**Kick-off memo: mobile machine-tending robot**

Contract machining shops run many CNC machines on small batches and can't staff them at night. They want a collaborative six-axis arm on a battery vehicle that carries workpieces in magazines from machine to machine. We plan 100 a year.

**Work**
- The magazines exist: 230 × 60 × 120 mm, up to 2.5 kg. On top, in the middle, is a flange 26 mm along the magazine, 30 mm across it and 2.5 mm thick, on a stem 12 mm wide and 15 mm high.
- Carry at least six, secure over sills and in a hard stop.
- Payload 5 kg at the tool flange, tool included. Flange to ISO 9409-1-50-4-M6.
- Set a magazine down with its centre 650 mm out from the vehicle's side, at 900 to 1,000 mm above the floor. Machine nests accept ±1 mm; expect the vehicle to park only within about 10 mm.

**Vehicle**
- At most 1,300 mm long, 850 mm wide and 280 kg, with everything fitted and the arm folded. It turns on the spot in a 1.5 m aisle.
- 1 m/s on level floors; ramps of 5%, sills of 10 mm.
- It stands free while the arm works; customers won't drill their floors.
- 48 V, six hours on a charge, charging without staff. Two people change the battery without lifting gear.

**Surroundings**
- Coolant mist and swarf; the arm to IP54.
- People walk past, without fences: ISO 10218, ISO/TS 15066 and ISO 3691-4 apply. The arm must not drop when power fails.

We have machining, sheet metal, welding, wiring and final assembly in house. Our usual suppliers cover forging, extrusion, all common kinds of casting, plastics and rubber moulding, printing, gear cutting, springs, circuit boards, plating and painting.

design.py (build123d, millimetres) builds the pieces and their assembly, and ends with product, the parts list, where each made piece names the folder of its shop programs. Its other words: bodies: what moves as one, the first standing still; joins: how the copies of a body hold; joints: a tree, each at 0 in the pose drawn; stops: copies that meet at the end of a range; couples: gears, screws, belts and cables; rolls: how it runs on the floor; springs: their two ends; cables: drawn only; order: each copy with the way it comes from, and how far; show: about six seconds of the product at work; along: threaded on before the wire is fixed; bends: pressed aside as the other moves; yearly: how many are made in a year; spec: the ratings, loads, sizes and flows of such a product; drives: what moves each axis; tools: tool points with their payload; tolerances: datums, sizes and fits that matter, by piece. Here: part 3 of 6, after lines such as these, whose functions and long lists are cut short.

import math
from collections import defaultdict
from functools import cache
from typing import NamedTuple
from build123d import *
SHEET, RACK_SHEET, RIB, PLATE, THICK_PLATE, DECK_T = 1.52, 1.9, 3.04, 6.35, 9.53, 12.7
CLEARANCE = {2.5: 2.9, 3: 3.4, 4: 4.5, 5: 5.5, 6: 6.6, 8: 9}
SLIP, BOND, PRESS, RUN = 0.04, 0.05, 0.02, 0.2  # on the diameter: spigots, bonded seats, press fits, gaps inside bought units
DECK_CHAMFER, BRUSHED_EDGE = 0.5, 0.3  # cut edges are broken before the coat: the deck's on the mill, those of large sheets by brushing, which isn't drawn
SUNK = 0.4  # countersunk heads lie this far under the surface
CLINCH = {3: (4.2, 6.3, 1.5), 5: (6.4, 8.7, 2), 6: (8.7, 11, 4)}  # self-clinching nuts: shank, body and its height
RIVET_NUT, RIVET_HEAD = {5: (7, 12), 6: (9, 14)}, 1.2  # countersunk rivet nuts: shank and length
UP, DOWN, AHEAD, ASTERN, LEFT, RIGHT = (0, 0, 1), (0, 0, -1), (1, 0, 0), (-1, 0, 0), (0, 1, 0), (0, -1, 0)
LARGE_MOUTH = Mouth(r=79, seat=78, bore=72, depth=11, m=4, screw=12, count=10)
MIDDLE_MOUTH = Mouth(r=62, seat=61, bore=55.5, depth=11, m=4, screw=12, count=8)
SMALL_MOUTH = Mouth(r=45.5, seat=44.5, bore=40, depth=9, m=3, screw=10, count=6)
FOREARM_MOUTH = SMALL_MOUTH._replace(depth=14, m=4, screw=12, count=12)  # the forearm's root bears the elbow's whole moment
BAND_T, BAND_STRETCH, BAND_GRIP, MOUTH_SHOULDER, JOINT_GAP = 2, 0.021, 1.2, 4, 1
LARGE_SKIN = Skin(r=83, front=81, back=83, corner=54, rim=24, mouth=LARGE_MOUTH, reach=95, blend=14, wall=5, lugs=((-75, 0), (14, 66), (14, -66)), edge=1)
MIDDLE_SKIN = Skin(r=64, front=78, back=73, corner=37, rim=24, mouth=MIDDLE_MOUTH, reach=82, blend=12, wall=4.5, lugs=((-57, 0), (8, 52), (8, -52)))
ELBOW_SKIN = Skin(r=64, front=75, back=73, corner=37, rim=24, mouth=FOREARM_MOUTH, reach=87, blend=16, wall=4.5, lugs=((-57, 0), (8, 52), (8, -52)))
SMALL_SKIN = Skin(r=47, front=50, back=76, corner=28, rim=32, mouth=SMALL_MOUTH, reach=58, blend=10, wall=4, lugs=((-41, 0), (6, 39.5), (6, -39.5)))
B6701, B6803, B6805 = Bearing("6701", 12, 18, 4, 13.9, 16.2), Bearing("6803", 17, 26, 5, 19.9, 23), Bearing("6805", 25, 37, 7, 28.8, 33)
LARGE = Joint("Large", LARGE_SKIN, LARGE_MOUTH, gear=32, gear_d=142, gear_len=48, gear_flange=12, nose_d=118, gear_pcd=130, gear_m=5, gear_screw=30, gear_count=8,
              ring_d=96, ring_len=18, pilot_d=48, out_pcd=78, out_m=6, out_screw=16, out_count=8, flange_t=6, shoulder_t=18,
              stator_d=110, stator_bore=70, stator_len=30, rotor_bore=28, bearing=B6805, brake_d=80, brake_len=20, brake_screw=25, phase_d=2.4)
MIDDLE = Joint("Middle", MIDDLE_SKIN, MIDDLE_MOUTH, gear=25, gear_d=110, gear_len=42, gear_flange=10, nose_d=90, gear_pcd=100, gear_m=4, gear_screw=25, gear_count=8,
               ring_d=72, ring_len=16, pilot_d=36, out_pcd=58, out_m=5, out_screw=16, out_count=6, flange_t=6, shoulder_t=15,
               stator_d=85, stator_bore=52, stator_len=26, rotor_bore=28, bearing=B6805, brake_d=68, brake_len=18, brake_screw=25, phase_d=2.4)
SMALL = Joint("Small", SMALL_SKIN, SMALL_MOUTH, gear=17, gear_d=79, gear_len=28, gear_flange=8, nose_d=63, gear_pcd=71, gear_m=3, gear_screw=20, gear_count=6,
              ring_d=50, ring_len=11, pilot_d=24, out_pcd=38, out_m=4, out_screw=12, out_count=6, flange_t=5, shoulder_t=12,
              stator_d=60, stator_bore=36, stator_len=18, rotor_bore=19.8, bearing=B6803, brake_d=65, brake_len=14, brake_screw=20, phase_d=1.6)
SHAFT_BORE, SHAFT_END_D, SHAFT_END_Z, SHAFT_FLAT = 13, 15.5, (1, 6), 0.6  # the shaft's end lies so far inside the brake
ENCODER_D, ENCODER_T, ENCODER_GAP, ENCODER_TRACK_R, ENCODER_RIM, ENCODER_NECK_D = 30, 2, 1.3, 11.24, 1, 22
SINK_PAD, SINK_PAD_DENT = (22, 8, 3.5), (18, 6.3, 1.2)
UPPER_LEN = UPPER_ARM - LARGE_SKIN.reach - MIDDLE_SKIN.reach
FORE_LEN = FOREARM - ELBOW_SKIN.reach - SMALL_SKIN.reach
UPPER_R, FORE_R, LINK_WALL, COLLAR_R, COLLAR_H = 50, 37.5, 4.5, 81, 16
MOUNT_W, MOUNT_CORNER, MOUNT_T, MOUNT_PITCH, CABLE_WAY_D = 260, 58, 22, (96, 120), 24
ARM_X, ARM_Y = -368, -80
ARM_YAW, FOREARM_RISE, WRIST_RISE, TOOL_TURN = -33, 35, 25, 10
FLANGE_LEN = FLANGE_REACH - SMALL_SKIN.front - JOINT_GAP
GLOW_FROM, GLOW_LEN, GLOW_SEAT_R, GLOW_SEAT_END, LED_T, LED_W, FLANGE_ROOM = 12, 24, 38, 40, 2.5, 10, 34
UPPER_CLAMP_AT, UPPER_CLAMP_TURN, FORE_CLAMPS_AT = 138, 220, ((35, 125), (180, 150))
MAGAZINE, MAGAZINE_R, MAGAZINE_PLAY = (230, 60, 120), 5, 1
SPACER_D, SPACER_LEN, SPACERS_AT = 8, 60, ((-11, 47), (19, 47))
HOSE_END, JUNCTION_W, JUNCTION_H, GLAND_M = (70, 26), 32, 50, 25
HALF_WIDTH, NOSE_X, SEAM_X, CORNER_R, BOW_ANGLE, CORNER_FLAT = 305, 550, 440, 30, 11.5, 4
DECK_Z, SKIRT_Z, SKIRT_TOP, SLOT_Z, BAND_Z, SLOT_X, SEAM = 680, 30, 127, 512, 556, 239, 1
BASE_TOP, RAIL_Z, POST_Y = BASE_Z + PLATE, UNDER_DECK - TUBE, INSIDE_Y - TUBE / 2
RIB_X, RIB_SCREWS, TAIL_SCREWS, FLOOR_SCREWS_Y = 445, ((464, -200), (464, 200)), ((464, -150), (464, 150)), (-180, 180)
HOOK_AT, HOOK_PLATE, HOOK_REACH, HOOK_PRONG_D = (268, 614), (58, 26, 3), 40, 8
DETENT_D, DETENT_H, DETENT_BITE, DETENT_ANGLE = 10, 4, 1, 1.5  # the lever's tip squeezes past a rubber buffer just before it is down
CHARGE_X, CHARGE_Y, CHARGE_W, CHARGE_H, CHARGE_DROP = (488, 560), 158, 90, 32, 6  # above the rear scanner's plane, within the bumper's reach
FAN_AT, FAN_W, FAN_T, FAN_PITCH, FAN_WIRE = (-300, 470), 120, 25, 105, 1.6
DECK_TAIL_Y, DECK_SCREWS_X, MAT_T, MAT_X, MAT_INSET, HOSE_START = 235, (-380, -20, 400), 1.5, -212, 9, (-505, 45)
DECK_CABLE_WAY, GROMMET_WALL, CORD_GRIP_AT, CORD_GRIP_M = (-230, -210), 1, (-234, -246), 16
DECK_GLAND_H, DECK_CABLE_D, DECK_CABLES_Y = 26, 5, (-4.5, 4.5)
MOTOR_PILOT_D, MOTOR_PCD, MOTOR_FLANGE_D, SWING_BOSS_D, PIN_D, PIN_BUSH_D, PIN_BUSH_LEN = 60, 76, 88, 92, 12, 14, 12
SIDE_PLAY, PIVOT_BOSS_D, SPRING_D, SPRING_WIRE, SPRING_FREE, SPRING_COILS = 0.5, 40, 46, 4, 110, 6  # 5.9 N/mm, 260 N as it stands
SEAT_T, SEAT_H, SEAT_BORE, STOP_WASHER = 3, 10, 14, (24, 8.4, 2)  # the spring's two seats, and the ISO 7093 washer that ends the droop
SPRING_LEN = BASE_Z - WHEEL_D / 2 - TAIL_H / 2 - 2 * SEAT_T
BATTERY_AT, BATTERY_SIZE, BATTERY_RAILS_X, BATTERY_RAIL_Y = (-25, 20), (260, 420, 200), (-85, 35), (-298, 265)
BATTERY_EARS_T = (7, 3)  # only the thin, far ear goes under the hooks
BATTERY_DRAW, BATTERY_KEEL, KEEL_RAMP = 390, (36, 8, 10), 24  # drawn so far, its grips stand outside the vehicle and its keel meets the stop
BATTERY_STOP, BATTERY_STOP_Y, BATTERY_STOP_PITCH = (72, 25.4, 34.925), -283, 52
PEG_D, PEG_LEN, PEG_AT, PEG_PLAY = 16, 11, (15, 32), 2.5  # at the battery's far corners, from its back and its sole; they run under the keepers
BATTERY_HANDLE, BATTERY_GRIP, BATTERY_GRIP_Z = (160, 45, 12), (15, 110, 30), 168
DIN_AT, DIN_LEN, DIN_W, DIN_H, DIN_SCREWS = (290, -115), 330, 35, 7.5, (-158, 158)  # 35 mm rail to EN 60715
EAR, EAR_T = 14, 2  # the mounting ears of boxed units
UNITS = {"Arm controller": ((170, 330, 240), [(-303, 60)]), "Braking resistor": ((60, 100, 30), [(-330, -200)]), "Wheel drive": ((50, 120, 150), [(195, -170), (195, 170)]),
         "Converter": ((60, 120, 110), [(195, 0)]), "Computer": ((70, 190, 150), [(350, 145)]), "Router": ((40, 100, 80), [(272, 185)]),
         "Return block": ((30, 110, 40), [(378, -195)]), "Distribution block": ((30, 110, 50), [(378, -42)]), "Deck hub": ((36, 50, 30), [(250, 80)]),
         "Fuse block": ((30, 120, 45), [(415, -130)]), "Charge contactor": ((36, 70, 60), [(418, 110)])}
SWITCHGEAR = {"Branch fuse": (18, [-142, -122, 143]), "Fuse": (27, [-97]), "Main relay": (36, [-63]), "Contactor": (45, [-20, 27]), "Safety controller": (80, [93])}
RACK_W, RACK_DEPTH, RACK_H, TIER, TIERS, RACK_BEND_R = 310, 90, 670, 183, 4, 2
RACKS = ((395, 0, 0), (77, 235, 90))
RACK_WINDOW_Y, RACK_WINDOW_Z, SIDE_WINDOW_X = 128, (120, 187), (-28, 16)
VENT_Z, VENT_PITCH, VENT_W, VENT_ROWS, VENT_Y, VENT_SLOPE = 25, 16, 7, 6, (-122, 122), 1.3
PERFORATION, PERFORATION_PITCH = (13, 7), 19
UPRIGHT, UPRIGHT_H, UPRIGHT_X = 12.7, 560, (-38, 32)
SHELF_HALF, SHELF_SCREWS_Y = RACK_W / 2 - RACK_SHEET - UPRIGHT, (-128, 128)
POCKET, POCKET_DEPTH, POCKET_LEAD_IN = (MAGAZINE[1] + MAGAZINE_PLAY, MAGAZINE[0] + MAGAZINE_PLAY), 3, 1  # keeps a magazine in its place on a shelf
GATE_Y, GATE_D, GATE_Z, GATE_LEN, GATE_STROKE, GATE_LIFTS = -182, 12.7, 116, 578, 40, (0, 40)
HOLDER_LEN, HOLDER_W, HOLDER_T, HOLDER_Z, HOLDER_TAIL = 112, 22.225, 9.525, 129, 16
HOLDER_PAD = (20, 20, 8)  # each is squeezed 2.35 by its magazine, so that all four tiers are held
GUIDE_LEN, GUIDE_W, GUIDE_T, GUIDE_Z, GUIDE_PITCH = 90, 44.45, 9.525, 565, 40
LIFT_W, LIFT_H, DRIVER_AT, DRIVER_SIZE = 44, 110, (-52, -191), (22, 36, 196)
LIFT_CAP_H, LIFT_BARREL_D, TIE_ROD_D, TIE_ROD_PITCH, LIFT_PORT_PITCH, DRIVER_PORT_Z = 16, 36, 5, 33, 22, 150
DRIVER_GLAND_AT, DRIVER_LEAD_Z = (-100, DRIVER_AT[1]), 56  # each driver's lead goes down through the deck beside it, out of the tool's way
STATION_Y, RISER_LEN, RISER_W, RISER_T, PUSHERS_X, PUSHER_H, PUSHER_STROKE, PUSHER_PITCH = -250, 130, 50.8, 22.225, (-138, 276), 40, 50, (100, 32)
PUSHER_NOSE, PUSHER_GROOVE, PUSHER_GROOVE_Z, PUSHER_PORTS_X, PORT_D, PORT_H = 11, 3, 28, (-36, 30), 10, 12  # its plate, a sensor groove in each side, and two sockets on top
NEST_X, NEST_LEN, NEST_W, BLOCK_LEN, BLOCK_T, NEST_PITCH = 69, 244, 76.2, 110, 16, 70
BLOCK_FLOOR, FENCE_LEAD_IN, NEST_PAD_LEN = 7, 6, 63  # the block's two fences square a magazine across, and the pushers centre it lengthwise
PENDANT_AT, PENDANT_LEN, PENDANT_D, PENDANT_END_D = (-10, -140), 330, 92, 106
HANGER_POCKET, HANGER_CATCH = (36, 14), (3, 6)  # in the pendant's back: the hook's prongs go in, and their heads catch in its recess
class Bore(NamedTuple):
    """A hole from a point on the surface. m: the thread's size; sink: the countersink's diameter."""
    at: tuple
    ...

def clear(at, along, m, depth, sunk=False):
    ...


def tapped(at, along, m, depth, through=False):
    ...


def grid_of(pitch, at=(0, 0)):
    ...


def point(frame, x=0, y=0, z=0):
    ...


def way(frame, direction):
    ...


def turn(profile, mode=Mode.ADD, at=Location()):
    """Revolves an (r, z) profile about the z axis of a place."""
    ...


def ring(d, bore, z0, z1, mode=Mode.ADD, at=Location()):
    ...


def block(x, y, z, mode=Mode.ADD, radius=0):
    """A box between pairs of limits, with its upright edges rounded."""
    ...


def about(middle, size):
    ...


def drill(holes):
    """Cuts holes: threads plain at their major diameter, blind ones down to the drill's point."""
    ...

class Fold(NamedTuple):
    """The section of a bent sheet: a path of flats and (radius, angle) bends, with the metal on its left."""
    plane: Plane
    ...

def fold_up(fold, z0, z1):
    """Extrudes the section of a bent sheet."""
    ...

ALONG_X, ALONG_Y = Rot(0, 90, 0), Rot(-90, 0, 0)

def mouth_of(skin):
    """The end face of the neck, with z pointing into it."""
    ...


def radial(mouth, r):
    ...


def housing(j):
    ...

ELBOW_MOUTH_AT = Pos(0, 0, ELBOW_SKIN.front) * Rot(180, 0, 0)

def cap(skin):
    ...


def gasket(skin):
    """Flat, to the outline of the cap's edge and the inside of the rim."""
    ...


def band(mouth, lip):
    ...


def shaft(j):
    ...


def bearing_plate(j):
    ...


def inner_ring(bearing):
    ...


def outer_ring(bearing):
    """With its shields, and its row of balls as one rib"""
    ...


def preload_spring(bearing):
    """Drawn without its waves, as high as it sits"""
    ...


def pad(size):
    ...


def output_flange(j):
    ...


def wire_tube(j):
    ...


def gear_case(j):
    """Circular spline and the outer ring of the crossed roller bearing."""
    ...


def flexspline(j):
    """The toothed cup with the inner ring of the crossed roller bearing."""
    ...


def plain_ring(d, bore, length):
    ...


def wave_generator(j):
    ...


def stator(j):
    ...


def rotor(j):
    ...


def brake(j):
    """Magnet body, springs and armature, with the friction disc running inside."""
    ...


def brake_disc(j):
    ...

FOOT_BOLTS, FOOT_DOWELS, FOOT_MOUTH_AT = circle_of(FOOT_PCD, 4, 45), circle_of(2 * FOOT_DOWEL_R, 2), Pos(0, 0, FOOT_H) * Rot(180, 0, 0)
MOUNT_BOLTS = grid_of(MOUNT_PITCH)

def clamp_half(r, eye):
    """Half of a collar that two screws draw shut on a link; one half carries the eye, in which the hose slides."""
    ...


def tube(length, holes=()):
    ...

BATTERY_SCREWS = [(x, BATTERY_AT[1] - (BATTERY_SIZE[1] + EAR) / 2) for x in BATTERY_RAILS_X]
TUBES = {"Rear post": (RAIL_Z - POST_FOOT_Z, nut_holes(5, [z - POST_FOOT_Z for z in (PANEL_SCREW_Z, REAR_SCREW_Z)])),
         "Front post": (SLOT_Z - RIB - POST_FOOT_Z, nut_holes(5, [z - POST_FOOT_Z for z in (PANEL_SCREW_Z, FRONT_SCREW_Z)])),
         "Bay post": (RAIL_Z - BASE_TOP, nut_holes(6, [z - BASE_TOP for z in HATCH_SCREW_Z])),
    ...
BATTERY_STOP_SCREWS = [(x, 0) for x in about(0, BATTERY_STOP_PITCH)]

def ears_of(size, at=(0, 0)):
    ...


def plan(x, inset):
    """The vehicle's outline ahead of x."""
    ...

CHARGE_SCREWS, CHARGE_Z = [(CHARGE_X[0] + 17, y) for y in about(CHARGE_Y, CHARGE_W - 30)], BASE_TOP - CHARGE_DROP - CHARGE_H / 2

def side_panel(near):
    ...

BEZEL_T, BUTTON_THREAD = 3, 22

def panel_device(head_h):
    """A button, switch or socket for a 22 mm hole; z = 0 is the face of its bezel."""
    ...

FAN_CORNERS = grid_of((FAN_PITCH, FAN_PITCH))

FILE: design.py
def make_fan_guard():
    with BuildPart() as part:
        with BuildSketch():
            for r in range(55, 10, -10):
                Circle(r + FAN_WIRE / 2)
                Circle(r - FAN_WIRE / 2, mode=Mode.SUBTRACT)
            for angle in (45, -45):
                Rectangle(math.hypot(FAN_PITCH, FAN_PITCH), FAN_WIRE, rotation=angle)
            with Locations(*FAN_CORNERS):
                Circle(CLEARANCE[4] / 2 + FAN_WIRE)
                Circle(CLEARANCE[4] / 2, mode=Mode.SUBTRACT)
        extrude(amount=FAN_WIRE, dir=UP)
    return part.part


def make_fan():
    with BuildPart() as part:
        block(about(0, FAN_W), about(0, FAN_W), (-FAN_T, 0), radius=5)
        ring(FAN_W - 6, 42, -FAN_T, 0, Mode.SUBTRACT)
        for turned in range(7):
            with Locations(Rot(0, 0, 360 * turned / 7) * Pos(38, 0, -FAN_T / 2) * Rot(35, 0, 0)):
                Box(40, 24, 1.5)
        drill([clear((x, y, 0), DOWN, 4, FAN_T) for x, y in FAN_CORNERS])
    return part.part


# ---------------------------------------------------------------- electrical units
def boxed_unit(size, fins=False):
    with BuildPart() as part:
        block(about(0, size[0]), about(0, size[1]), (0, size[2]), radius=2)
        block(about(0, min(size[0] - 4, 40)), about(0, size[1] + 2 * EAR), (0, EAR_T), radius=2)
        if fins:
            with BuildSketch(Plane.XY.offset(EAR_T + 6)):
                with GridLocations(size[0], 12, 2, int(size[1] // 12) - 2):
                    Rectangle(12, 6)
            extrude(amount=size[2], mode=Mode.SUBTRACT)
        drill([clear((x, y, EAR_T), DOWN, 4, EAR_T) for x, y in ears_of(size)])
    return part.part


def make_din_rail():
    with BuildPart() as part:
        with BuildSketch(Plane.XZ):
            with BuildLine():
                half = Polyline((0, 0), (13.5, 0), (13.5, DIN_H - 1), (DIN_W / 2, DIN_H - 1), (DIN_W / 2, DIN_H), (12.5, DIN_H), (12.5, 1), (0, 1))
                mirror(half, Plane.YZ)
            make_face()
        extrude(amount=DIN_LEN / 2, both=True)
        drill([clear((0, y, 1), DOWN, 4, 1) for y in DIN_SCREWS])
    return part.part


GEAR_H = 78


def switchgear(width):
    with BuildPart() as part:
        block(about(0, 84), about(0, width), (DIN_H - 3.5, GEAR_H - 22))
        block(about(0, 45), about(0, width), (GEAR_H - 22, GEAR_H))
        block(about(0, DIN_W), about(0, width), (DIN_H - 1, DIN_H), Mode.SUBTRACT)
        block(about(0, DIN_W - 1.2), about(0, width), (0, DIN_H), Mode.SUBTRACT)
        for side in (-1, 1):
            block(about(side * (DIN_W / 2 + 2), 2), about(0, width), (0, 22), Mode.SUBTRACT)  # frees the catches
    return part.part


PLUG_Z, PLUG_LEN = 112, 96


def make_battery():
    (length, width, height), (span, reach, bar_t) = BATTERY_SIZE, BATTERY_HANDLE
    (keel_w, land, keel_h), keel = BATTERY_KEEL, BATTERY_STOP_Y + BATTERY_STOP[1] / 2 + BATTERY_DRAW - BATTERY_AT[1]
    with BuildPart() as part:
        block(about(0, length), about(0, width), (0, height), radius=6)
        for side, t in zip((-1, 1), BATTERY_EARS_T):
            block(about(0, length - 60), (0, side * (width / 2 + EAR)), (0, t), radius=3)
            block(about(side * length / 2, 2 * BATTERY_GRIP[0]), about(0, BATTERY_GRIP[1]), about(BATTERY_GRIP_Z, BATTERY_GRIP[2]), Mode.SUBTRACT)
        with BuildSketch(Plane.YZ):
            Polygon((keel, 0), (keel, -keel_h), (keel + land, -keel_h), (keel + land + KEEL_RAMP, 0), align=None)
        extrude(amount=keel_w / 2, both=True)
        ring(PEG_D, 0, *about(0, length + 2 * PEG_LEN), at=Pos(0, width / 2 - PEG_AT[0], PEG_AT[1]) * ALONG_X)
        with BuildSketch(Plane.XY.offset(BATTERY_GRIP_Z)):
            with Locations((0, -width / 2)):
                RectangleRounded(span, 2 * reach, 16)
                RectangleRounded(span - 2 * bar_t, 2 * (reach - bar_t), 4, mode=Mode.SUBTRACT)
        extrude(amount=bar_t / 2, both=True)
        block(about(0, 56), (-width / 2, -width / 2 + 20), about(PLUG_Z, 60), Mode.SUBTRACT)
        drill([clear((x - BATTERY_AT[0], y - BATTERY_AT[1], BATTERY_EARS_T[0]), DOWN, 6, BATTERY_EARS_T[0]) for x, y in BATTERY_SCREWS])
    return part.part


def make_battery_plug():
    with BuildPart() as part:
        block(about(0, 56 + 2 * PRESS), (-PLUG_LEN + 20, 20), about(0, 60))
        block(about(0, 20), (-PLUG_LEN - 6, -PLUG_LEN + 20), about(0, 44))
    return part.part


def charging_holes():
    return [tapped((x, y, BASE_TOP), DOWN, 4, 9) for x, y in CHARGE_SCREWS]


def make_charging_contacts():
    """Two poles, and the pilot between them."""
    with BuildPart() as part:
        block(CHARGE_X, about(CHARGE_Y, CHARGE_W), about(CHARGE_Z, CHARGE_H), radius=3)
        block(about(CHARGE_SCREWS[0][0], 30), about(CHARGE_Y, CHARGE_W - 10), (CHARGE_Z, BASE_TOP), radius=3)
        for y, width in ((-26, 26), (0, 10), (26, 26)):
            block(about(CHARGE_X[1], 3), about(CHARGE_Y + y, width), about(CHARGE_Z, CHARGE_H - 8))
        drill(charging_holes())
    return part.part


# ---------------------------------------------------------------- deck, racks and station
RACKS_AT = [Pos(x, y) * Rot(0, 0, angle) for x, y, angle in RACKS]
LIFT_SCREWS = [(side * (LIFT_W + EAR) / 2, GATE_Y) for side in (-1, 1)]
DECK_SCREWS = [(x, side * POST_Y) for x in DECK_SCREWS_X for side in (-1, 1)] + [(-x, y) for x, y in TAIL_SCREWS]
NEST_SCREWS = [(side * NEST_PITCH / 2, 0) for side in (-1, 1)]


def deck_holes():
    racks = lambda places: [tuple(point(at, *p))[:2] for at in RACKS_AT for p in places]
    threads = [(5, racks([(0, y) for y in SHELF_SCREWS_Y]) + [(NEST_X + x, STATION_Y) for x, y in NEST_SCREWS]),
               (GLAND_M, [HOSE_START, DECK_CABLE_WAY]), (CORD_GRIP_M, [CORD_GRIP_AT, *racks([DRIVER_GLAND_AT])]),
               (4, racks(LIFT_SCREWS + ears_of(DRIVER_SIZE, DRIVER_AT)) + [p for x in PUSHERS_X for p in grid_of(PUSHER_PITCH, (x, STATION_Y))])]
    return [*(tapped((x, y, DECK_T), DOWN, m, DECK_T, through=True) for m, places in threads for x, y in places), *(clear((x, y, DECK_T), DOWN, 6, DECK_T, sunk=True) for x, y in DECK_SCREWS),
            *(clear((ARM_X + x, ARM_Y + y, DECK_T), DOWN, 8, DECK_T) for x, y in MOUNT_BOLTS), Bore((ARM_X, ARM_Y, DECK_T), DOWN, CABLE_WAY_D, DECK_T)]


def make_deck():
    with BuildPart() as part:
        with BuildSketch():
            add(plan(0, 0))
            mirror(about=Plane.YZ)
            with Locations(*((-SEAM_X - 100, side * (DECK_TAIL_Y + 100)) for side in (-1, 1))):
                RectangleRounded(200, 200, 12, mode=Mode.SUBTRACT)
        extrude(amount=DECK_T, dir=UP)
        chamfer(part.faces().sort_by(Axis.Z)[-1].edges(), DECK_CHAMFER)
        drill(deck_holes())
    return part.part


def make_deck_mat():
    with BuildPart() as part:
        with BuildSketch():
            add(plan(MAT_X, MAT_INSET))
            for at in RACKS_AT:
                with Locations(at):
                    Rectangle(RACK_DEPTH + 4, RACK_W + 8, mode=Mode.SUBTRACT)
                with Locations(at * Pos(-13, GATE_Y - 8)):
                    Rectangle(106, 72, mode=Mode.SUBTRACT)
                with Locations(at * Pos(*DRIVER_GLAND_AT)):
                    Circle(CORD_GRIP_M / 2 + 5, mode=Mode.SUBTRACT)
            with Locations((sum(PUSHERS_X) / 2 - 10, STATION_Y - 20)):
                Rectangle(PUSHERS_X[1] - PUSHERS_X[0] + RISER_LEN + 24, NEST_W + 44, mode=Mode.SUBTRACT)
        extrude(amount=MAT_T, dir=UP)
    return part.part


RACK_CORNER = RACK_BEND_R + RACK_SHEET
RACK_FOLD = Fold(Plane.XY, (-RACK_DEPTH / 2, -RACK_W / 2), 0, (RACK_DEPTH - RACK_CORNER, (RACK_CORNER, 90), RACK_W - 2 * RACK_CORNER, (RACK_CORNER, 90), RACK_DEPTH - RACK_CORNER), RACK_SHEET)
SHELVES_Z = [TIER * k for k in range(TIERS)]
SHELF_SCREWS = [(x, z + PLATE / 2) for x in UPRIGHT_X for z in SHELVES_Z]
GUIDE_SCREWS = [(side * GUIDE_PITCH / 2, GUIDE_Z + GUIDE_T / 2) for side in (-1, 1)]

def make_rack_wall():
    top = VENT_Z + (VENT_ROWS - 1) * VENT_PITCH
    knee = (VENT_Y[1] + 10, VENT_Z + 1.6 * VENT_PITCH)
    slant = lambda z: min(knee[0], knee[0] - VENT_SLOPE * (z - knee[1]))
    with BuildPart() as part:
        fold_up(RACK_FOLD, 0, RACK_H)
        fillet(part.edges().filter_by(Axis.Y).group_by(Axis.Z)[-1].group_by(Axis.X)[0], 5)
        with BuildSketch(Plane.YZ):
            for tier in SHELVES_Z:
                for z in (VENT_Z + k * VENT_PITCH for k in range(VENT_ROWS)):
                    end = min(VENT_Y[1], slant(z) - 18)
                    with Locations(((VENT_Y[0] + end) / 2, tier + z)):
                        SlotOverall(end - VENT_Y[0], VENT_W)
                Polygon(*((y, tier + z) for y, z in ((knee[0], VENT_Z - 3), (knee[0] + 3, VENT_Z - 3), (knee[0] + 3, knee[1] + 2), (slant(top) + 1, top + 3), (slant(top) - 1, top + 0.7), knee)), align=None)
            with Locations(*((0, z + sum(RACK_WINDOW_Z) / 2) for z in SHELVES_Z[:-1])):
                RectangleRounded(2 * RACK_WINDOW_Y, RACK_WINDOW_Z[1] - RACK_WINDOW_Z[0], 2)
        extrude(amount=RACK_DEPTH, dir=AHEAD, mode=Mode.SUBTRACT)
        with BuildSketch(Plane.XZ):
            with Locations(*((sum(SIDE_WINDOW_X) / 2, z + sum(RACK_WINDOW_Z) / 2 - 2) for z in SHELVES_Z[:-1])):
                RectangleRounded(SIDE_WINDOW_X[1] - SIDE_WINDOW_X[0], RACK_WINDOW_Z[1] - RACK_WINDOW_Z[0] - 4, 2)
            with Locations(*GUIDE_SCREWS):
                Circle(CLEARANCE[4] / 2)
        extrude(amount=RACK_W, dir=RIGHT, mode=Mode.SUBTRACT)
        with BuildSketch(Plane.XZ):
            for tier in SHELVES_Z:
                for k in range(VENT_ROWS):
                    with Locations((-3, tier + VENT_Z + k * VENT_PITCH)), GridLocations(PERFORATION_PITCH, 0, 3 - k % 2, 1):
                        SlotOverall(*PERFORATION)
        extrude(amount=RACK_W, dir=LEFT, mode=Mode.SUBTRACT)
        drill([clear((x, side * RACK_W / 2, z), (0, -side, 0), 3, RACK_SHEET) for x, z in SHELF_SCREWS for side in (-1, 1)])
    return part.part


def shelf_holes():
    return [tapped((x, side * SHELF_HALF, PLATE / 2), (0, -side, 0), 3, 7) for x in UPRIGHT_X for side in (-1, 1)]


def make_shelf():
    with BuildPart() as part:
        with BuildSketch():
            with Locations((-RACK_SHEET / 2 - 0.1, 0)):
                RectangleRounded(RACK_DEPTH - RACK_SHEET - 0.2, 2 * SHELF_HALF, 1)
            RectangleRounded(44, 170, 10, mode=Mode.SUBTRACT)
            with Locations(*((0, y) for y in SHELF_SCREWS_Y)):
                Circle(CLEARANCE[5] / 2, mode=Mode.SUBTRACT)
        extrude(amount=PLATE)
        block(*(about(0, size) for size in POCKET), (PLATE - POCKET_DEPTH, PLATE), Mode.SUBTRACT, MAGAZINE_R)
        chamfer(part.faces().sort_by(Axis.Z)[-1].inner_wires().sort_by(SortBy.LENGTH)[-1].edges(), POCKET_LEAD_IN)
        drill(shelf_holes())
    return part.part


def bar(length, width, thickness, holes):
    """Sawn from flat or square bar that lies along x."""
    with BuildPart() as part:
        block(about(0, length), about(0, width), (0, thickness))
        drill(holes)
    return part.part


HOLDER_EYE = HOLDER_TAIL - HOLDER_LEN / 2
# Each bar's length, width, thickness and holes
BARS = {"Upright": (UPRIGHT_H, UPRIGHT, UPRIGHT, [clear((z + PLATE / 2 - UPRIGHT_H / 2, 0, UPRIGHT), DOWN, 3, UPRIGHT) for z in SHELVES_Z]),
        "Hold-down": (HOLDER_LEN, HOLDER_W, HOLDER_T, [tapped((-HOLDER_LEN / 2, 0, HOLDER_T / 2), AHEAD, 4, HOLDER_TAIL - GATE_D / 2, through=True), Bore((HOLDER_EYE, 0, HOLDER_T), DOWN, GATE_D + 0.1, HOLDER_T)]),
        "Rod guide": (GUIDE_LEN, GUIDE_W, GUIDE_T, [Bore((0, GATE_Y + RACK_W / 2 + GUIDE_W / 2, GUIDE_T), DOWN, GATE_D + 0.3, GUIDE_T), *(tapped((x, GUIDE_W / 2, GUIDE_T / 2), RIGHT, 4, 10) for x, z in GUIDE_SCREWS)]),
        "Battery stop": (*BATTERY_STOP, [clear((x, y, BATTERY_STOP[2]), DOWN, 5, BATTERY_STOP[2], sunk=True) for x, y in BATTERY_STOP_SCREWS]),
        "Riser": (RISER_LEN, RISER_W, RISER_T, [clear((x, y, RISER_T), DOWN, 4, RISER_T) for x, y in grid_of(PUSHER_PITCH)]),
        "Nest": (NEST_LEN, NEST_W, RISER_T, [clear((x, y, RISER_T), DOWN, 5, RISER_T) for x, y in NEST_SCREWS])}


def nest_block_holes():
    return [clear((x, y, BLOCK_FLOOR), DOWN, 5, BLOCK_FLOOR, sunk=True) for x, y in NEST_SCREWS]


def make_nest_block():
    half = POCKET[0] / 2
    with BuildPart() as part:
        block(about(0, BLOCK_LEN), about(0, NEST_W), (0, BLOCK_T))
        block(about(0, BLOCK_LEN), (-half, half), (BLOCK_FLOOR, BLOCK_T), Mode.SUBTRACT)
        chamfer(part.edges().filter_by(Axis.X).group_by(Axis.Z)[-1].sort_by(Axis.Y)[1:3], FENCE_LEAD_IN)
        drill(nest_block_holes())
    return part.part


def make_nest_pad():
    with BuildPart() as part:
        with BuildSketch():
            Rectangle(NEST_PAD_LEN, NEST_W - 6)
        extrude(amount=MAT_T)
    return part.part


GATE_HOLE = tapped((0, 0, 0), UP, 6, 14)


def make_gate_rod():
    with BuildPart() as part:
        ring(GATE_D, 0, 0, GATE_LEN)
        drill([GATE_HOLE])
    return part.part


def add_port(at):
    """A round socket on a hexagon, standing on a place."""
    with BuildSketch(Plane(at)) as flats:
        RegularPolygon(PORT_D / 2 + 1, 6, major_radius=False)
    extrude(flats.sketch, PORT_H / 3)
    ring(PORT_D, 0, 0, PORT_H, at=at)


def make_lift_cylinder():
    """A barrel between two end caps that four tie rods hold together."""
    with BuildPart() as part:
        for z in (0, LIFT_H - LIFT_CAP_H):
            block(about(0, LIFT_W), about(0, LIFT_W), (z, z + LIFT_CAP_H), radius=4)
        ring(LIFT_BARREL_D, 0, 0, LIFT_H)
        for x, y in grid_of((TIE_ROD_PITCH, TIE_ROD_PITCH)):
            ring(TIE_ROD_D, 0, 0, LIFT_H + 2, at=Pos(x, y))
        for x in about(0, LIFT_PORT_PITCH):
            add_port(Pos(x, -LIFT_W / 2, LIFT_CAP_H / 2 + 1) * Rot(90, 0, 0))
        block(about(0, LIFT_W + 2 * EAR), about(0, 20), (0, 4), radius=2)
        block(about(0, 20.1), about(0, 20.1), (30, 30 + 30 + GATE_STROKE), Mode.SUBTRACT)
        ring(12.1, 0, 40, LIFT_H, Mode.SUBTRACT)
        drill([clear((x, 0, 4), DOWN, 4, 4) for x, y in LIFT_SCREWS])
    return part.part


def make_lift_rod():
    with BuildPart() as part:
        block(about(0, 20), about(0, 20), (30, 60))
        turn([(0, 60), (6, 60), (6, GATE_Z), (3, GATE_Z), (3, GATE_Z + 11, 0.5), (0, GATE_Z + 11)])
    return part.part


def make_pusher_cylinder():
    half = RISER_LEN / 2
    with BuildPart() as part:
        block(about(0, RISER_LEN), about(0, RISER_W - 4), (0, PUSHER_H))
        chamfer(part.edges().filter_by(Axis.X).group_by(Axis.Z)[-1], 2)
        block((half - 20 - 30 - PUSHER_STROKE, half - 20), about(0, 18.1), about(PUSHER_H / 2, 18.1), Mode.SUBTRACT)
        ring(12.1, 0, 0, half, Mode.SUBTRACT, Pos(0, 0, PUSHER_H / 2) * ALONG_X)
        for y in about(0, RISER_W - 4):
            block(about(0, RISER_LEN), about(y, PUSHER_GROOVE), about(PUSHER_GROOVE_Z, PUSHER_GROOVE), Mode.SUBTRACT)
        for x in PUSHER_PORTS_X:
            add_port(Pos(x, 0, PUSHER_H))
        drill([clear((x, y, PUSHER_H), DOWN, 4, PUSHER_H) for x, y in grid_of(PUSHER_PITCH)])
    return part.part


def make_pusher_rod():
    half = RISER_LEN / 2
    piston = half - 20 - PUSHER_STROKE
    with BuildPart() as part:
        block((piston - 30, piston), about(0, 18), about(PUSHER_H / 2, 18))
        ring(12, 0, piston, half + 3, at=Pos(0, 0, PUSHER_H / 2) * ALONG_X)
        block((half + 3, half + PUSHER_NOSE), about(0, 40), about(PUSHER_H / 2, 30), radius=1)
    return part.part


def make_hand_pendant():
    """It is laid on the deck while the robot is taught. At work it hangs level on the near hook, above the lidar's slot, and leaves the bottom tiers free."""
    half, r, end = PENDANT_LEN / 2, PENDANT_D / 2, PENDANT_END_D / 2
    with BuildPart() as part:
        with BuildSketch() as section:
            Polygon((-half, 0), (half, 0), (half, end), (half - 62, end), (half - 72, r), (72 - half, r), (62 - half, end), (-half, end), align=None)
            fillet([v for v in section.vertices() if abs(v.X) == half and v.Y > 0], 26)
        revolve(axis=Axis.X)
        split(bisect_by=Plane.XY.offset(4 - end))
        (length, width), floor = HANGER_POCKET, 4 - end + HOOK_REACH - 2
        block(about(0, length), about(0, width), (-end, floor), Mode.SUBTRACT)
        block(about(0, length), about(0, width + 2 * HANGER_CATCH[0]), (floor - HANGER_CATCH[1], floor), Mode.SUBTRACT)
    return part.part


# ---------------------------------------------------------------- standard parts
HEADS = {"ISO4762": {2.5: (4.5, 2.5), 3: (5.5, 3), 4: (7, 4), 5: (8.5, 5), 6: (10, 6), 8: (13, 8)}, "ISO7380": {3: (5.7, 1.65), 4: (7.6, 2.2), 5: (9.5, 2.75), 6: (10.5, 3.3)}}
KEYS = {"ISO4762": {2.5: 2, 3: 2.5, 4: 3, 5: 4, 6: 5, 8: 6}, "ISO7380": {3: 2, 4: 2.5, 5: 3, 6: 4}, "ISO10642": {3: 2, 4: 2.5, 5: 3, 6: 4}, "ISO4026": {4: 2}}


def screw(standard, m, length):
    r, top = m / 2, 0
    if standard in HEADS:
        d, top = HEADS[standard][m]
        head = [(r, 0), (d / 2, 0), (d / 2, top, 0.1 * m)] if standard == "ISO4762" else [(r, 0), (d / 2, 0), (d / 2, 0.15 * top), (0.42 * d, 0.5 * top), (0.2 * d + 0.2, top)]
    else:
        head = [(r, -0.62 * m), (1.12 * m, 0)] if standard == "ISO10642" else [(r, 0)]
    with BuildPart() as part:
        turn([(0, -length), (r, -length, 0.12 * m), *head, (0, top)])
        with BuildSketch(Plane.XY.offset(top)):
            RegularPolygon(KEYS[standard][m] / 2, 6, major_radius=False)
        extrude(amount=-0.35 * m, mode=Mode.SUBTRACT)
    return part.part


def nut(m, flats, height, collar=0):
    with BuildPart() as part:
        with BuildSketch():
            RegularPolygon(flats / 2, 6, major_radius=False)
        extrude(amount=height)
        if collar:
            ring(0.92 * flats, 0, height, height + collar)
        ring(m, 0, 0, height + collar, Mode.SUBTRACT)
    return part.part


def clinch_nut(m):
    shank, body, height = CLINCH[m]
    with BuildPart() as part:
        turn([(m / 2, -0.9), (shank / 2, -0.9), (shank / 2, 0), (body / 2, 0), (body / 2, height), (m / 2, height)])
    return part.part


def rivet_nut(m):
    """z = 0 is the wall's face. The bead that setting throws up behind the wall is left off"""
    r, length = (RIVET_NUT[m][0] + 2 * PRESS) / 2, RIVET_NUT[m][1]
    with BuildPart() as part:
        turn([(m / 2, -length), (r, -length, 0.4), (r, -RIVET_HEAD - 0.1), (r + RIVET_HEAD, -0.1), (m / 2 + 0.2, -0.1), (m / 2 + 0.2, -length / 2), (m / 2, -length / 2)])
    return part.part


def make_cord_grip():
    with BuildPart() as part:
        with BuildSketch():
            RegularPolygon(9.5, 6, major_radius=False)
        extrude(amount=3.5)
        turn([(0, -8), (CORD_GRIP_M / 2, -8), (CORD_GRIP_M / 2, 0), (7.6, 0), (7.6, 5.5), (10.6, 5.5), (10.6, 19), (10, 20), (7.6, 25), (0, 25)])
        ring(10, 0, -8, 25, Mode.SUBTRACT)
    return part.part


def make_deck_grommet():
    """A gland whose insert seals round two cables, so that coolant and swarf stay on the deck."""
    with BuildPart() as part:
        with BuildSketch():
            RegularPolygon(14.5, 6, major_radius=False)
        extrude(amount=5)
        turn([(0, -8), (GLAND_M / 2, -8), (GLAND_M / 2, 0), (12, 0), (12, 8), (14.5, 8), (14.5, DECK_GLAND_H, 4), (0, DECK_GLAND_H)])
        drill([Bore((0, y, DECK_GLAND_H), DOWN, DECK_CABLE_D, DECK_GLAND_H + 8) for y in DECK_CABLES_Y])
    return part.part


def pin(d, length):
    with BuildPart() as part:
        turn([(0, 0), (d / 2, 0, 0.1 * d), (d / 2, length, 0.1 * d), (0, length)])
    return part.part


def stud(m, length):
    """Self-clinching: its ribbed head sinks flush into the sheet and is left off"""
    with BuildPart() as part:
        turn([(0, 0), (m / 2, 0), (m / 2, length, 0.12 * m), (0, length)])
    return part.part


def make_clamp_screw():
    with BuildPart() as part:
        turn([(0, -19), (0.4, -19), (2.1, -15.6), (2.1, 0), (4, 0), (4, 3.4, 1.3), (0, 3.4)])
        for size in ((4, 0.9), (0.9, 4)):
            block(about(0, size[0]), about(0, size[1]), (1.8, 3.4), Mode.SUBTRACT)
    return part.part


def grommet(grip):
    """A snap bushing for a plate so thick; z = 0 is under its flange."""
    r, bore = CABLE_WAY_D / 2 - 0.05, CABLE_WAY_D / 2 - GROMMET_WALL
    with BuildPart() as part:
        turn([(bore, 1.5, 0.6), (r + 2, 1.5, 0.6), (r + 2, 0), (r, 0), (r, -grip - 0.1), (r + 0.45, -grip - 0.1), (r - 0.3, -grip - 2.5), (bore, -grip - 2.5)])
        for size in ((2, 2 * CABLE_WAY_D), (2 * CABLE_WAY_D, 2)):
            block(about(0, size[0]), about(0, size[1]), (-grip - 3, -1), Mode.SUBTRACT)
    return part.part


# ---------------------------------------------------------------- pieces that share a form
def make_large_housing():
    return housing(LARGE)


def make_large_cap():
    return cap(LARGE_SKIN)


def make_large_gasket():
    return gasket(LARGE_SKIN)


def make_large_seal_band():
    return band(LARGE_MOUTH, lip=True)


def make_large_cover_band():
    return band(LARGE_MOUTH, lip=False)


def make_large_shaft():
    return shaft(LARGE)


def make_large_bearing_plate():
    return bearing_plate(LARGE)


def make_large_output_flange():
    return output_flange(LARGE)


def make_large_wire_tube():
    return wire_tube(LARGE)


def make_large_gear_case():
    return gear_case(LARGE)


def make_large_flexspline():
    return flexspline(LARGE)


def make_large_wave_generator():
    return wave_generator(LARGE)


def make_large_stator():
    return stator(LARGE)


def make_large_rotor():
    return rotor(LARGE)


def make_large_brake():
    return brake(LARGE)


def make_large_brake_disc():
    return brake_disc(LARGE)


def make_middle_housing():
    return housing(MIDDLE)


def make_middle_cap():
    return cap(MIDDLE_SKIN)


def make_middle_gasket():
    return gasket(MIDDLE_SKIN)


def make_middle_seal_band():
    return band(MIDDLE_MOUTH, lip=True)


def make_middle_cover_band():
    return band(MIDDLE_MOUTH, lip=False)


def make_middle_shaft():
    return shaft(MIDDLE)


def make_middle_bearing_plate():
    return bearing_plate(MIDDLE)


def make_middle_output_flange():
    return output_flange(MIDDLE)


def make_middle_wire_tube():
    return wire_tube(MIDDLE)


def make_middle_gear_case():
    return gear_case(MIDDLE)


def make_middle_flexspline():
    return flexspline(MIDDLE)


def make_middle_wave_generator():
    return wave_generator(MIDDLE)


def make_middle_stator():
    return stator(MIDDLE)


def make_middle_rotor():
    return rotor(MIDDLE)


def make_middle_brake():
    return brake(MIDDLE)


def make_middle_brake_disc():
    return brake_disc(MIDDLE)


def make_small_housing():
    return housing(SMALL)


def make_small_cap():
    return cap(SMALL_SKIN)


def make_small_gasket():
    return gasket(SMALL_SKIN)


def make_small_seal_band():
    return band(SMALL_MOUTH, lip=True)


def make_small_cover_band():
    return band(SMALL_MOUTH, lip=False)


def make_small_shaft():
    return shaft(SMALL)


def make_small_bearing_plate():
    return bearing_plate(SMALL)


def make_small_output_flange():
    return output_flange(SMALL)


def make_small_wire_tube():
    return wire_tube(SMALL)


def make_small_gear_case():
    return gear_case(SMALL)


def make_small_flexspline():
    return flexspline(SMALL)


def make_small_wave_generator():
    return wave_generator(SMALL)


def make_small_stator():
    return stator(SMALL)


def make_small_rotor():
    return rotor(SMALL)


def make_small_brake():
    return brake(SMALL)


def make_small_brake_disc():
    return brake_disc(SMALL)


def make_elbow_cap():
    return cap(ELBOW_SKIN)


def make_elbow_gasket():
    return gasket(ELBOW_SKIN)


def make_forearm_cover_band():
    return band(FOREARM_MOUTH, lip=False)


def make_upper_arm_hose_clamp():
    return clamp_half(UPPER_R, eye=True)


def make_upper_arm_clamp_strap():
    return clamp_half(UPPER_R, eye=False)


def make_forearm_hose_clamp():
    return clamp_half(FORE_R, eye=True)


def make_forearm_clamp_strap():
    return clamp_half(FORE_R, eye=False)


def make_bearing_6803_outer():
    return outer_ring(B6803)


def make_bearing_6803_inner():
    return inner_ring(B6803)


def make_bearing_6805_outer():
    return outer_ring(B6805)


def make_bearing_6805_inner():
    return inner_ring(B6805)


def make_bearing_6701_outer():
    return outer_ring(B6701)


def make_bearing_6701_inner():
    return inner_ring(B6701)


def make_wave_spring_6803():
    return preload_spring(B6803)


def make_wave_spring_6805():
    return preload_spring(B6805)


def make_thermal_pad():
    """Drawn as it lies, pressed in by the row of transistors"""
    (width, length, height), (row, reach, depth) = SINK_PAD, SINK_PAD_DENT
    with BuildPart() as part:
        block(about(0, width), about(0, length), (-height, 0))
        block(about(0, row), (-length / 2, reach - length / 2), (-height, depth - height), Mode.SUBTRACT)
    return part.part


def make_motor_encoder_ring():
    return plain_ring(ENCODER_D, SHAFT_BORE, ENCODER_T)


def make_led_ring():
    return plain_ring(2 * (GLOW_SEAT_R + LED_T), 2 * GLOW_SEAT_R + BOND, LED_W)


def make_spacer():
    return plain_ring(SPACER_D, 4.3, SPACER_LEN)


def make_rear_post():
    return tube(*TUBES["Rear post"])


def make_front_post():
    return tube(*TUBES["Front post"])


def make_bay_post():
    return tube(*TUBES["Bay post"])


def make_top_rail():
    return tube(*TUBES["Top rail"])


def make_arm_rail():
    return tube(*TUBES["Arm rail"])


def make_cross_rail():
    return tube(*TUBES["Cross rail"])


def make_battery_rail():
    return tube(*TUBES["Battery rail"])


def make_near_side_panel():
    return side_panel(near=True)


def make_far_side_panel():
    return side_panel(near=False)


def make_suspension_spring():
    return plain_ring(SPRING_D, SPRING_D - 2 * SPRING_WIRE, SPRING_LEN)


def make_stop_washer():
    return plain_ring(*STOP_WASHER)


def make_pivot_bush():
    return plain_ring(PIN_BUSH_D, PIN_D + 0.02, PIN_BUSH_LEN)


def make_arm_controller():
    return boxed_unit(UNITS["Arm controller"][0])


def make_braking_resistor():
    return boxed_unit(UNITS["Braking resistor"][0], fins=True)


def make_wheel_drive():
    return boxed_unit(UNITS["Wheel drive"][0])


def make_converter():
    return boxed_unit(UNITS["Converter"][0], fins=True)


def make_computer():
    return boxed_unit(UNITS["Computer"][0], fins=True)


def make_router():
    return boxed_unit(UNITS["Router"][0])


def make_return_block():
    return boxed_unit(UNITS["Return block"][0])


def make_distribution_block():
    return boxed_unit(UNITS["Distribution block"][0])


def make_deck_hub():
    return boxed_unit(UNITS["Deck hub"][0])


def make_fuse_block():
    return boxed_unit(UNITS["Fuse block"][0])


def make_charge_contactor():
    return boxed_unit(UNITS["Charge contactor"][0])


def make_branch_fuse():
    return switchgear(SWITCHGEAR["Branch fuse"][0])


def make_fuse():
    return switchgear(SWITCHGEAR["Fuse"][0])


def make_main_relay():
    return switchgear(SWITCHGEAR["Main relay"][0])


def make_contactor():
    return switchgear(SWITCHGEAR["Contactor"][0])


def make_safety_controller():
    return switchgear(SWITCHGEAR["Safety controller"][0])


def make_stop_button():
    return panel_device(7)


def make_reset_button():
    return panel_device(4)


def make_panel_nut():
    return nut(BUTTON_THREAD, 26, 5)


def make_upright():
    return bar(*BARS["Upright"])


def make_hold_down():
    return bar(*BARS["Hold-down"])


def make_riser():
    return bar(*BARS["Riser"])


def make_nest():
    return bar(*BARS["Nest"])


def make_rod_guide():
    return bar(*BARS["Rod guide"])


def make_hold_down_pad():
    return pad(HOLDER_PAD)


def make_cylinder_driver():
    with BuildPart() as part:
        add(boxed_unit(DRIVER_SIZE))
        for z in (DRIVER_LEAD_Z, DRIVER_PORT_Z):
            add_port(Pos(-DRIVER_SIZE[0] / 2, 0, z) * Rot(0, -90, 0))
    return part.part


def make_hatch_screw():
    return screw("ISO7380", 6, 16)


def make_cover_screw():
    return screw("ISO7380", 3, 6)


def make_base_grommet():
    return grommet(PLATE)


def make_nut_m8():
    return nut(8, 13, 6.8)


def make_lock_nut_m4():
    return nut(4, 7, 3.2, 1.8)


def make_lock_nut_m5():
    return nut(5, 8, 4.4, 1.5)


def make_clinch_nut_m3():
    return clinch_nut(3)


def make_clinch_nut_m5():
    return clinch_nut(5)


def make_clinch_nut_m6():
    return clinch_nut(6)


def make_rivet_nut_m5():
    return rivet_nut(5)


def make_rivet_nut_m6():
    return rivet_nut(6)


def make_dowel_3x12():
    return pin(3, 12)


def make_dowel_6x16():
    return pin(6, 16)


def make_dowel_6x12():
    return pin(6, 12)


def make_stud_m4x10():
    return stud(4, 10)


def make_stud_m4x12():
    return stud(4, 12)


def make_detent_buffer():
    return plain_ring(DETENT_D, 4.1, DETENT_H)


def make_stud_m5x15():
    return stud(5, 15)


def make_wave_washer():
    return plain_ring(11, 5.3, 0.5)


def make_button_screw_m3x20():
    return screw("ISO7380", 3, 20)


def make_button_screw_m4x8():
    return screw("ISO7380", 4, 8)


def make_button_screw_m4x10():
    return screw("ISO7380", 4, 10)


def make_button_screw_m4x16():
    return screw("ISO7380", 4, 16)


def make_button_screw_m4x35():
    return screw("ISO7380", 4, 35)


def make_button_screw_m5x16():
    return screw("ISO7380", 5, 16)


def make_cap_screw_m2_5x8():
    return screw("ISO4762", 2.5, 8)


def make_cap_screw_m3x6():
    return screw("ISO4762", 3, 6)


def make_cap_screw_m3x8():
    return screw("ISO4762", 3, 8)


def make_cap_screw_m3x16():
    return screw("ISO4762", 3, 16)


def make_cap_screw_m3x20():
    return screw("ISO4762", 3, 20)


def make_cap_screw_m3x25():
    return screw("ISO4762", 3, 25)


def make_cap_screw_m4x6():
    return screw("ISO4762", 4, 6)


def make_cap_screw_m4x8():
    return screw("ISO4762", 4, 8)


def make_cap_screw_m4x10():
    return screw("ISO4762", 4, 10)


def make_cap_screw_m4x12():
    return screw("ISO4762", 4, 12)


def make_cap_screw_m4x16():
    return screw("ISO4762", 4, 16)


def make_cap_screw_m4x25():
    return screw("ISO4762", 4, 25)


def make_cap_screw_m4x30():
    return screw("ISO4762", 4, 30)


def make_cap_screw_m4x70():
    return screw("ISO4762", 4, 70)


def make_cap_screw_m4x80():
    return screw("ISO4762", 4, 80)


def make_cap_screw_m5x8():
    return screw("ISO4762", 5, 8)


def make_cap_screw_m5x16():
    return screw("ISO4762", 5, 16)


def make_cap_screw_m5x30():
    return screw("ISO4762", 5, 30)


def make_cap_screw_m6x10():
    return screw("ISO4762", 6, 10)


def make_cap_screw_m6x16():
    return screw("ISO4762", 6, 16)


def make_cap_screw_m6x20():
    return screw("ISO4762", 6, 20)


def make_cap_screw_m6x25():
    return screw("ISO4762", 6, 25)


def make_cap_screw_m8x12():
    return screw("ISO4762", 8, 12)


def make_cap_screw_m8x30():
    return screw("ISO4762", 8, 30)


def make_cap_screw_m8x50():
    return screw("ISO4762", 8, 50)


def make_cap_screw_m8x140():
    return screw("ISO4762", 8, 140)


def make_set_screw_m4x8():
    return screw("ISO4026", 4, 8)


def make_sunk_screw_m3x10():
    return screw("ISO10642", 3, 10)


def make_sunk_screw_m3x12():
    return screw("ISO10642", 3, 12)


def make_sunk_screw_m4x12():
    return screw("ISO10642", 4, 12)


def make_sunk_screw_m5x40():
    return screw("ISO10642", 5, 40)


def make_sunk_screw_m6x25():
    return screw("ISO10642", 6, 25)


# ---------------------------------------------------------------- putting it together
PLACES, BODIES = defaultdict(list), defaultdict(list, frame=[])
JOINS, JOINTS, COUPLES, DRIVES, STOPS, SPRINGS, BENDS, WHEELS = [], [], [], [], [], [], [], []
SCREW_NAMES = {"ISO4762": "Cap screw", "ISO7380": "Button screw", "ISO10642": "Sunk screw", "ISO4026": "Set screw"}  # every thread without a lock nut takes medium thread locker
HERE, FLIP, REAR = Location(), Rot(180, 0, 0), Rot(0, 0, 180)


def numbers(vector):
    return [round(v, 5) for v in vector]


def place(piece, at=HERE, body="frame"):
    PLACES[piece].append(at)
    BODIES[body].append(name := f"{piece}-{len(PLACES[piece])}")
    return name


def join(a, b, how):
    JOINS.append([a, b, how])


def axis(name, kind, on, moves, at, along=UP, **more):
    JOINTS.append({"name": name, "type": kind, "on": on, "moves": moves, "at": numbers(at.position), "axis": numbers(way(at, along)), **more})


class Steps(list):
    """A stretch of the order of assembly. Each piece comes from a side that is given in the frame of its place."""

    def put(self, copies, at=HERE, side=UP, travel=150):
        self.append({"put": copies, "from": numbers(way(at, side)), "travel": travel} if self else {"put": copies})

    def by_way_of(self, *moves, at=HERE):
        """The last step's further moves, outward, where it lies deep inside."""
        step = self[-1]
        step["path"] = [numbers(Vector(step.pop("from")) * step.pop("travel")), *(numbers(way(at, move)) for move in moves)]

    def fit(self, piece, at=HERE, side=UP, body="frame", travel=150):
        self.put([name := place(piece, at, body)], at, side, travel)
        return name

    def aside(self, name, steps, at=HERE, side=UP, travel=200):
        first = not self
        self.append({"group": name, "steps": steps})
        self.append({"put": ["@" + name]} if first else {"put": ["@" + name], "from": numbers(way(at, side)), "travel": travel})

    def screws(self, standard, m, length, at, spots, z=0, along=DOWN, body="frame", piece=None, travel=0):
        """Screws that bear on the level z and point along."""
        piece = piece or f"{SCREW_NAMES[standard]} M{m}x{length}"
        names = [place(piece, at * Pos(x, y, z) * (HERE if along == DOWN else FLIP), body) for x, y in spots]
        self.put(names, at, UP if along == DOWN else DOWN, travel or length + 2)
        return names

    def nuts(self, piece, at, spots, z=0, along=UP, body="frame", travel=20):
        self.put([place(piece, at * Pos(x, y, z) * (HERE if along == UP else FLIP), body) for x, y in spots], at, along, travel)

    def clinch(self, m, sheet, at, spots, z=0, along=DOWN):
        """Self-clinching nuts, their bodies on the level z and pointing along."""
        self.nuts(f"Clinch nut M{m}", at, spots, z, along, travel=10)
        for name in self[-1]["put"]:
            join(name, sheet, "press")

    def close_mouth(self, mouth, at, piece, body):
        """The radial screws, and the rubber band that is stretched over them."""
        for spot, inward in radial(mouth, mouth.seat - SUNK):
            self.screws("ISO10642", mouth.m, mouth.screw, at * Plane(spot, z_dir=-Vector(inward)).location, [(0, 0)], body=body, travel=4 * mouth.screw)
        self.append({"put": [place(piece, at, body)], "in_place": "threaded"})


# ---- the arm's chain: H is a housing, G the same place turned with the joint's output
MOUNT_AT = Pos(ARM_X, ARM_Y, DECK_Z)
FOOT_AT = MOUNT_AT * Pos(0, 0, MOUNT_T)
G1 = FOOT_AT * FOOT_MOUTH_AT * Pos(0, 0, -JOINT_GAP - LARGE_SKIN.front)
H1 = G1 * Rot(0, 0, -90 - ARM_YAW)
G2 = H1 * mouth_of(LARGE_SKIN) * Pos(0, 0, -JOINT_GAP - LARGE_SKIN.front)
H2 = G2 * Rot(0, 0, 180)
UPPER_AT = H2 * mouth_of(LARGE_SKIN) * FLIP
H3 = UPPER_AT * Pos(0, 0, UPPER_LEN) * mouth_of(MIDDLE_SKIN).inverse()
G3 = H3 * Rot(0, 0, 90 + FOREARM_RISE)
ELBOW_AT = G3 * Pos(0, 0, MIDDLE_SKIN.front + JOINT_GAP) * ELBOW_MOUTH_AT.inverse()
FORE_AT = ELBOW_AT * mouth_of(ELBOW_SKIN) * FLIP
WRIST_STEP = Pos(0, 0, SMALL_SKIN.front + JOINT_GAP)
H4 = FORE_AT * Pos(0, 0, FORE_LEN) * mouth_of(SMALL_SKIN).inverse()
G4 = H4 * Rot(0, 0, 180 + FOREARM_RISE - WRIST_RISE)
H5 = G4 * WRIST_STEP * mouth_of(SMALL_SKIN).inverse()
G5 = H5 * Rot(0, 0, 90)
H6 = G5 * WRIST_STEP * mouth_of(SMALL_SKIN).inverse()
G6 = H6 * Rot(0, 0, 180 - TOOL_TURN)

FLANGE_AT = G6 * WRIST_STEP
TOOL_AT = FLANGE_AT * Pos(0, 0, FLANGE_LEN)
UPPER_CLAMP, FORE_CLAMPS = UPPER_AT * Pos(0, 0, UPPER_CLAMP_AT) * Rot(0, 0, UPPER_CLAMP_TURN), [FORE_AT * Pos(0, 0, z) * Rot(0, 0, angle) for z, angle in FORE_CLAMPS_AT]
BEND = 90 - FOREARM_RISE
# name: size, housing's place, output's place, housing's body, output's body, range, rated and peak torque, speed
# The ranges are the joints' own. The controller keeps the links off each other and off the vehicle, and within the hose's slack;
# it holds accelerations to what the parked vehicle bears, 130 N m about the vertical and 220 N m over the castors.
# Each board stores its joint's calibrated zero and whole turns, and counts on through a stop; with the key off, the brake keeps that count true.
AXES = {"base": (LARGE, H1, G1, "shoulder link", "frame", [-360, 360], 150, 240, 180),
        "shoulder": (LARGE, H2, G2, "upper arm", "shoulder link", [-360, 360], 150, 240, 180),
        "elbow": (MIDDLE, H3, G3, "upper arm", "forearm", [BEND - 160, BEND + 160], 87, 157, 180),
        "wrist 1": (SMALL, H4, G4, "forearm", "first wrist link", [-360, 360], 30, 54, 225),
        "wrist 2": (SMALL, H5, G5, "first wrist link", "second wrist link", [-360, 360], 30, 54, 225),
        "wrist 3": (SMALL, H6, G6, "second wrist link", "hand", [-360, 360], 30, 54, 225)}
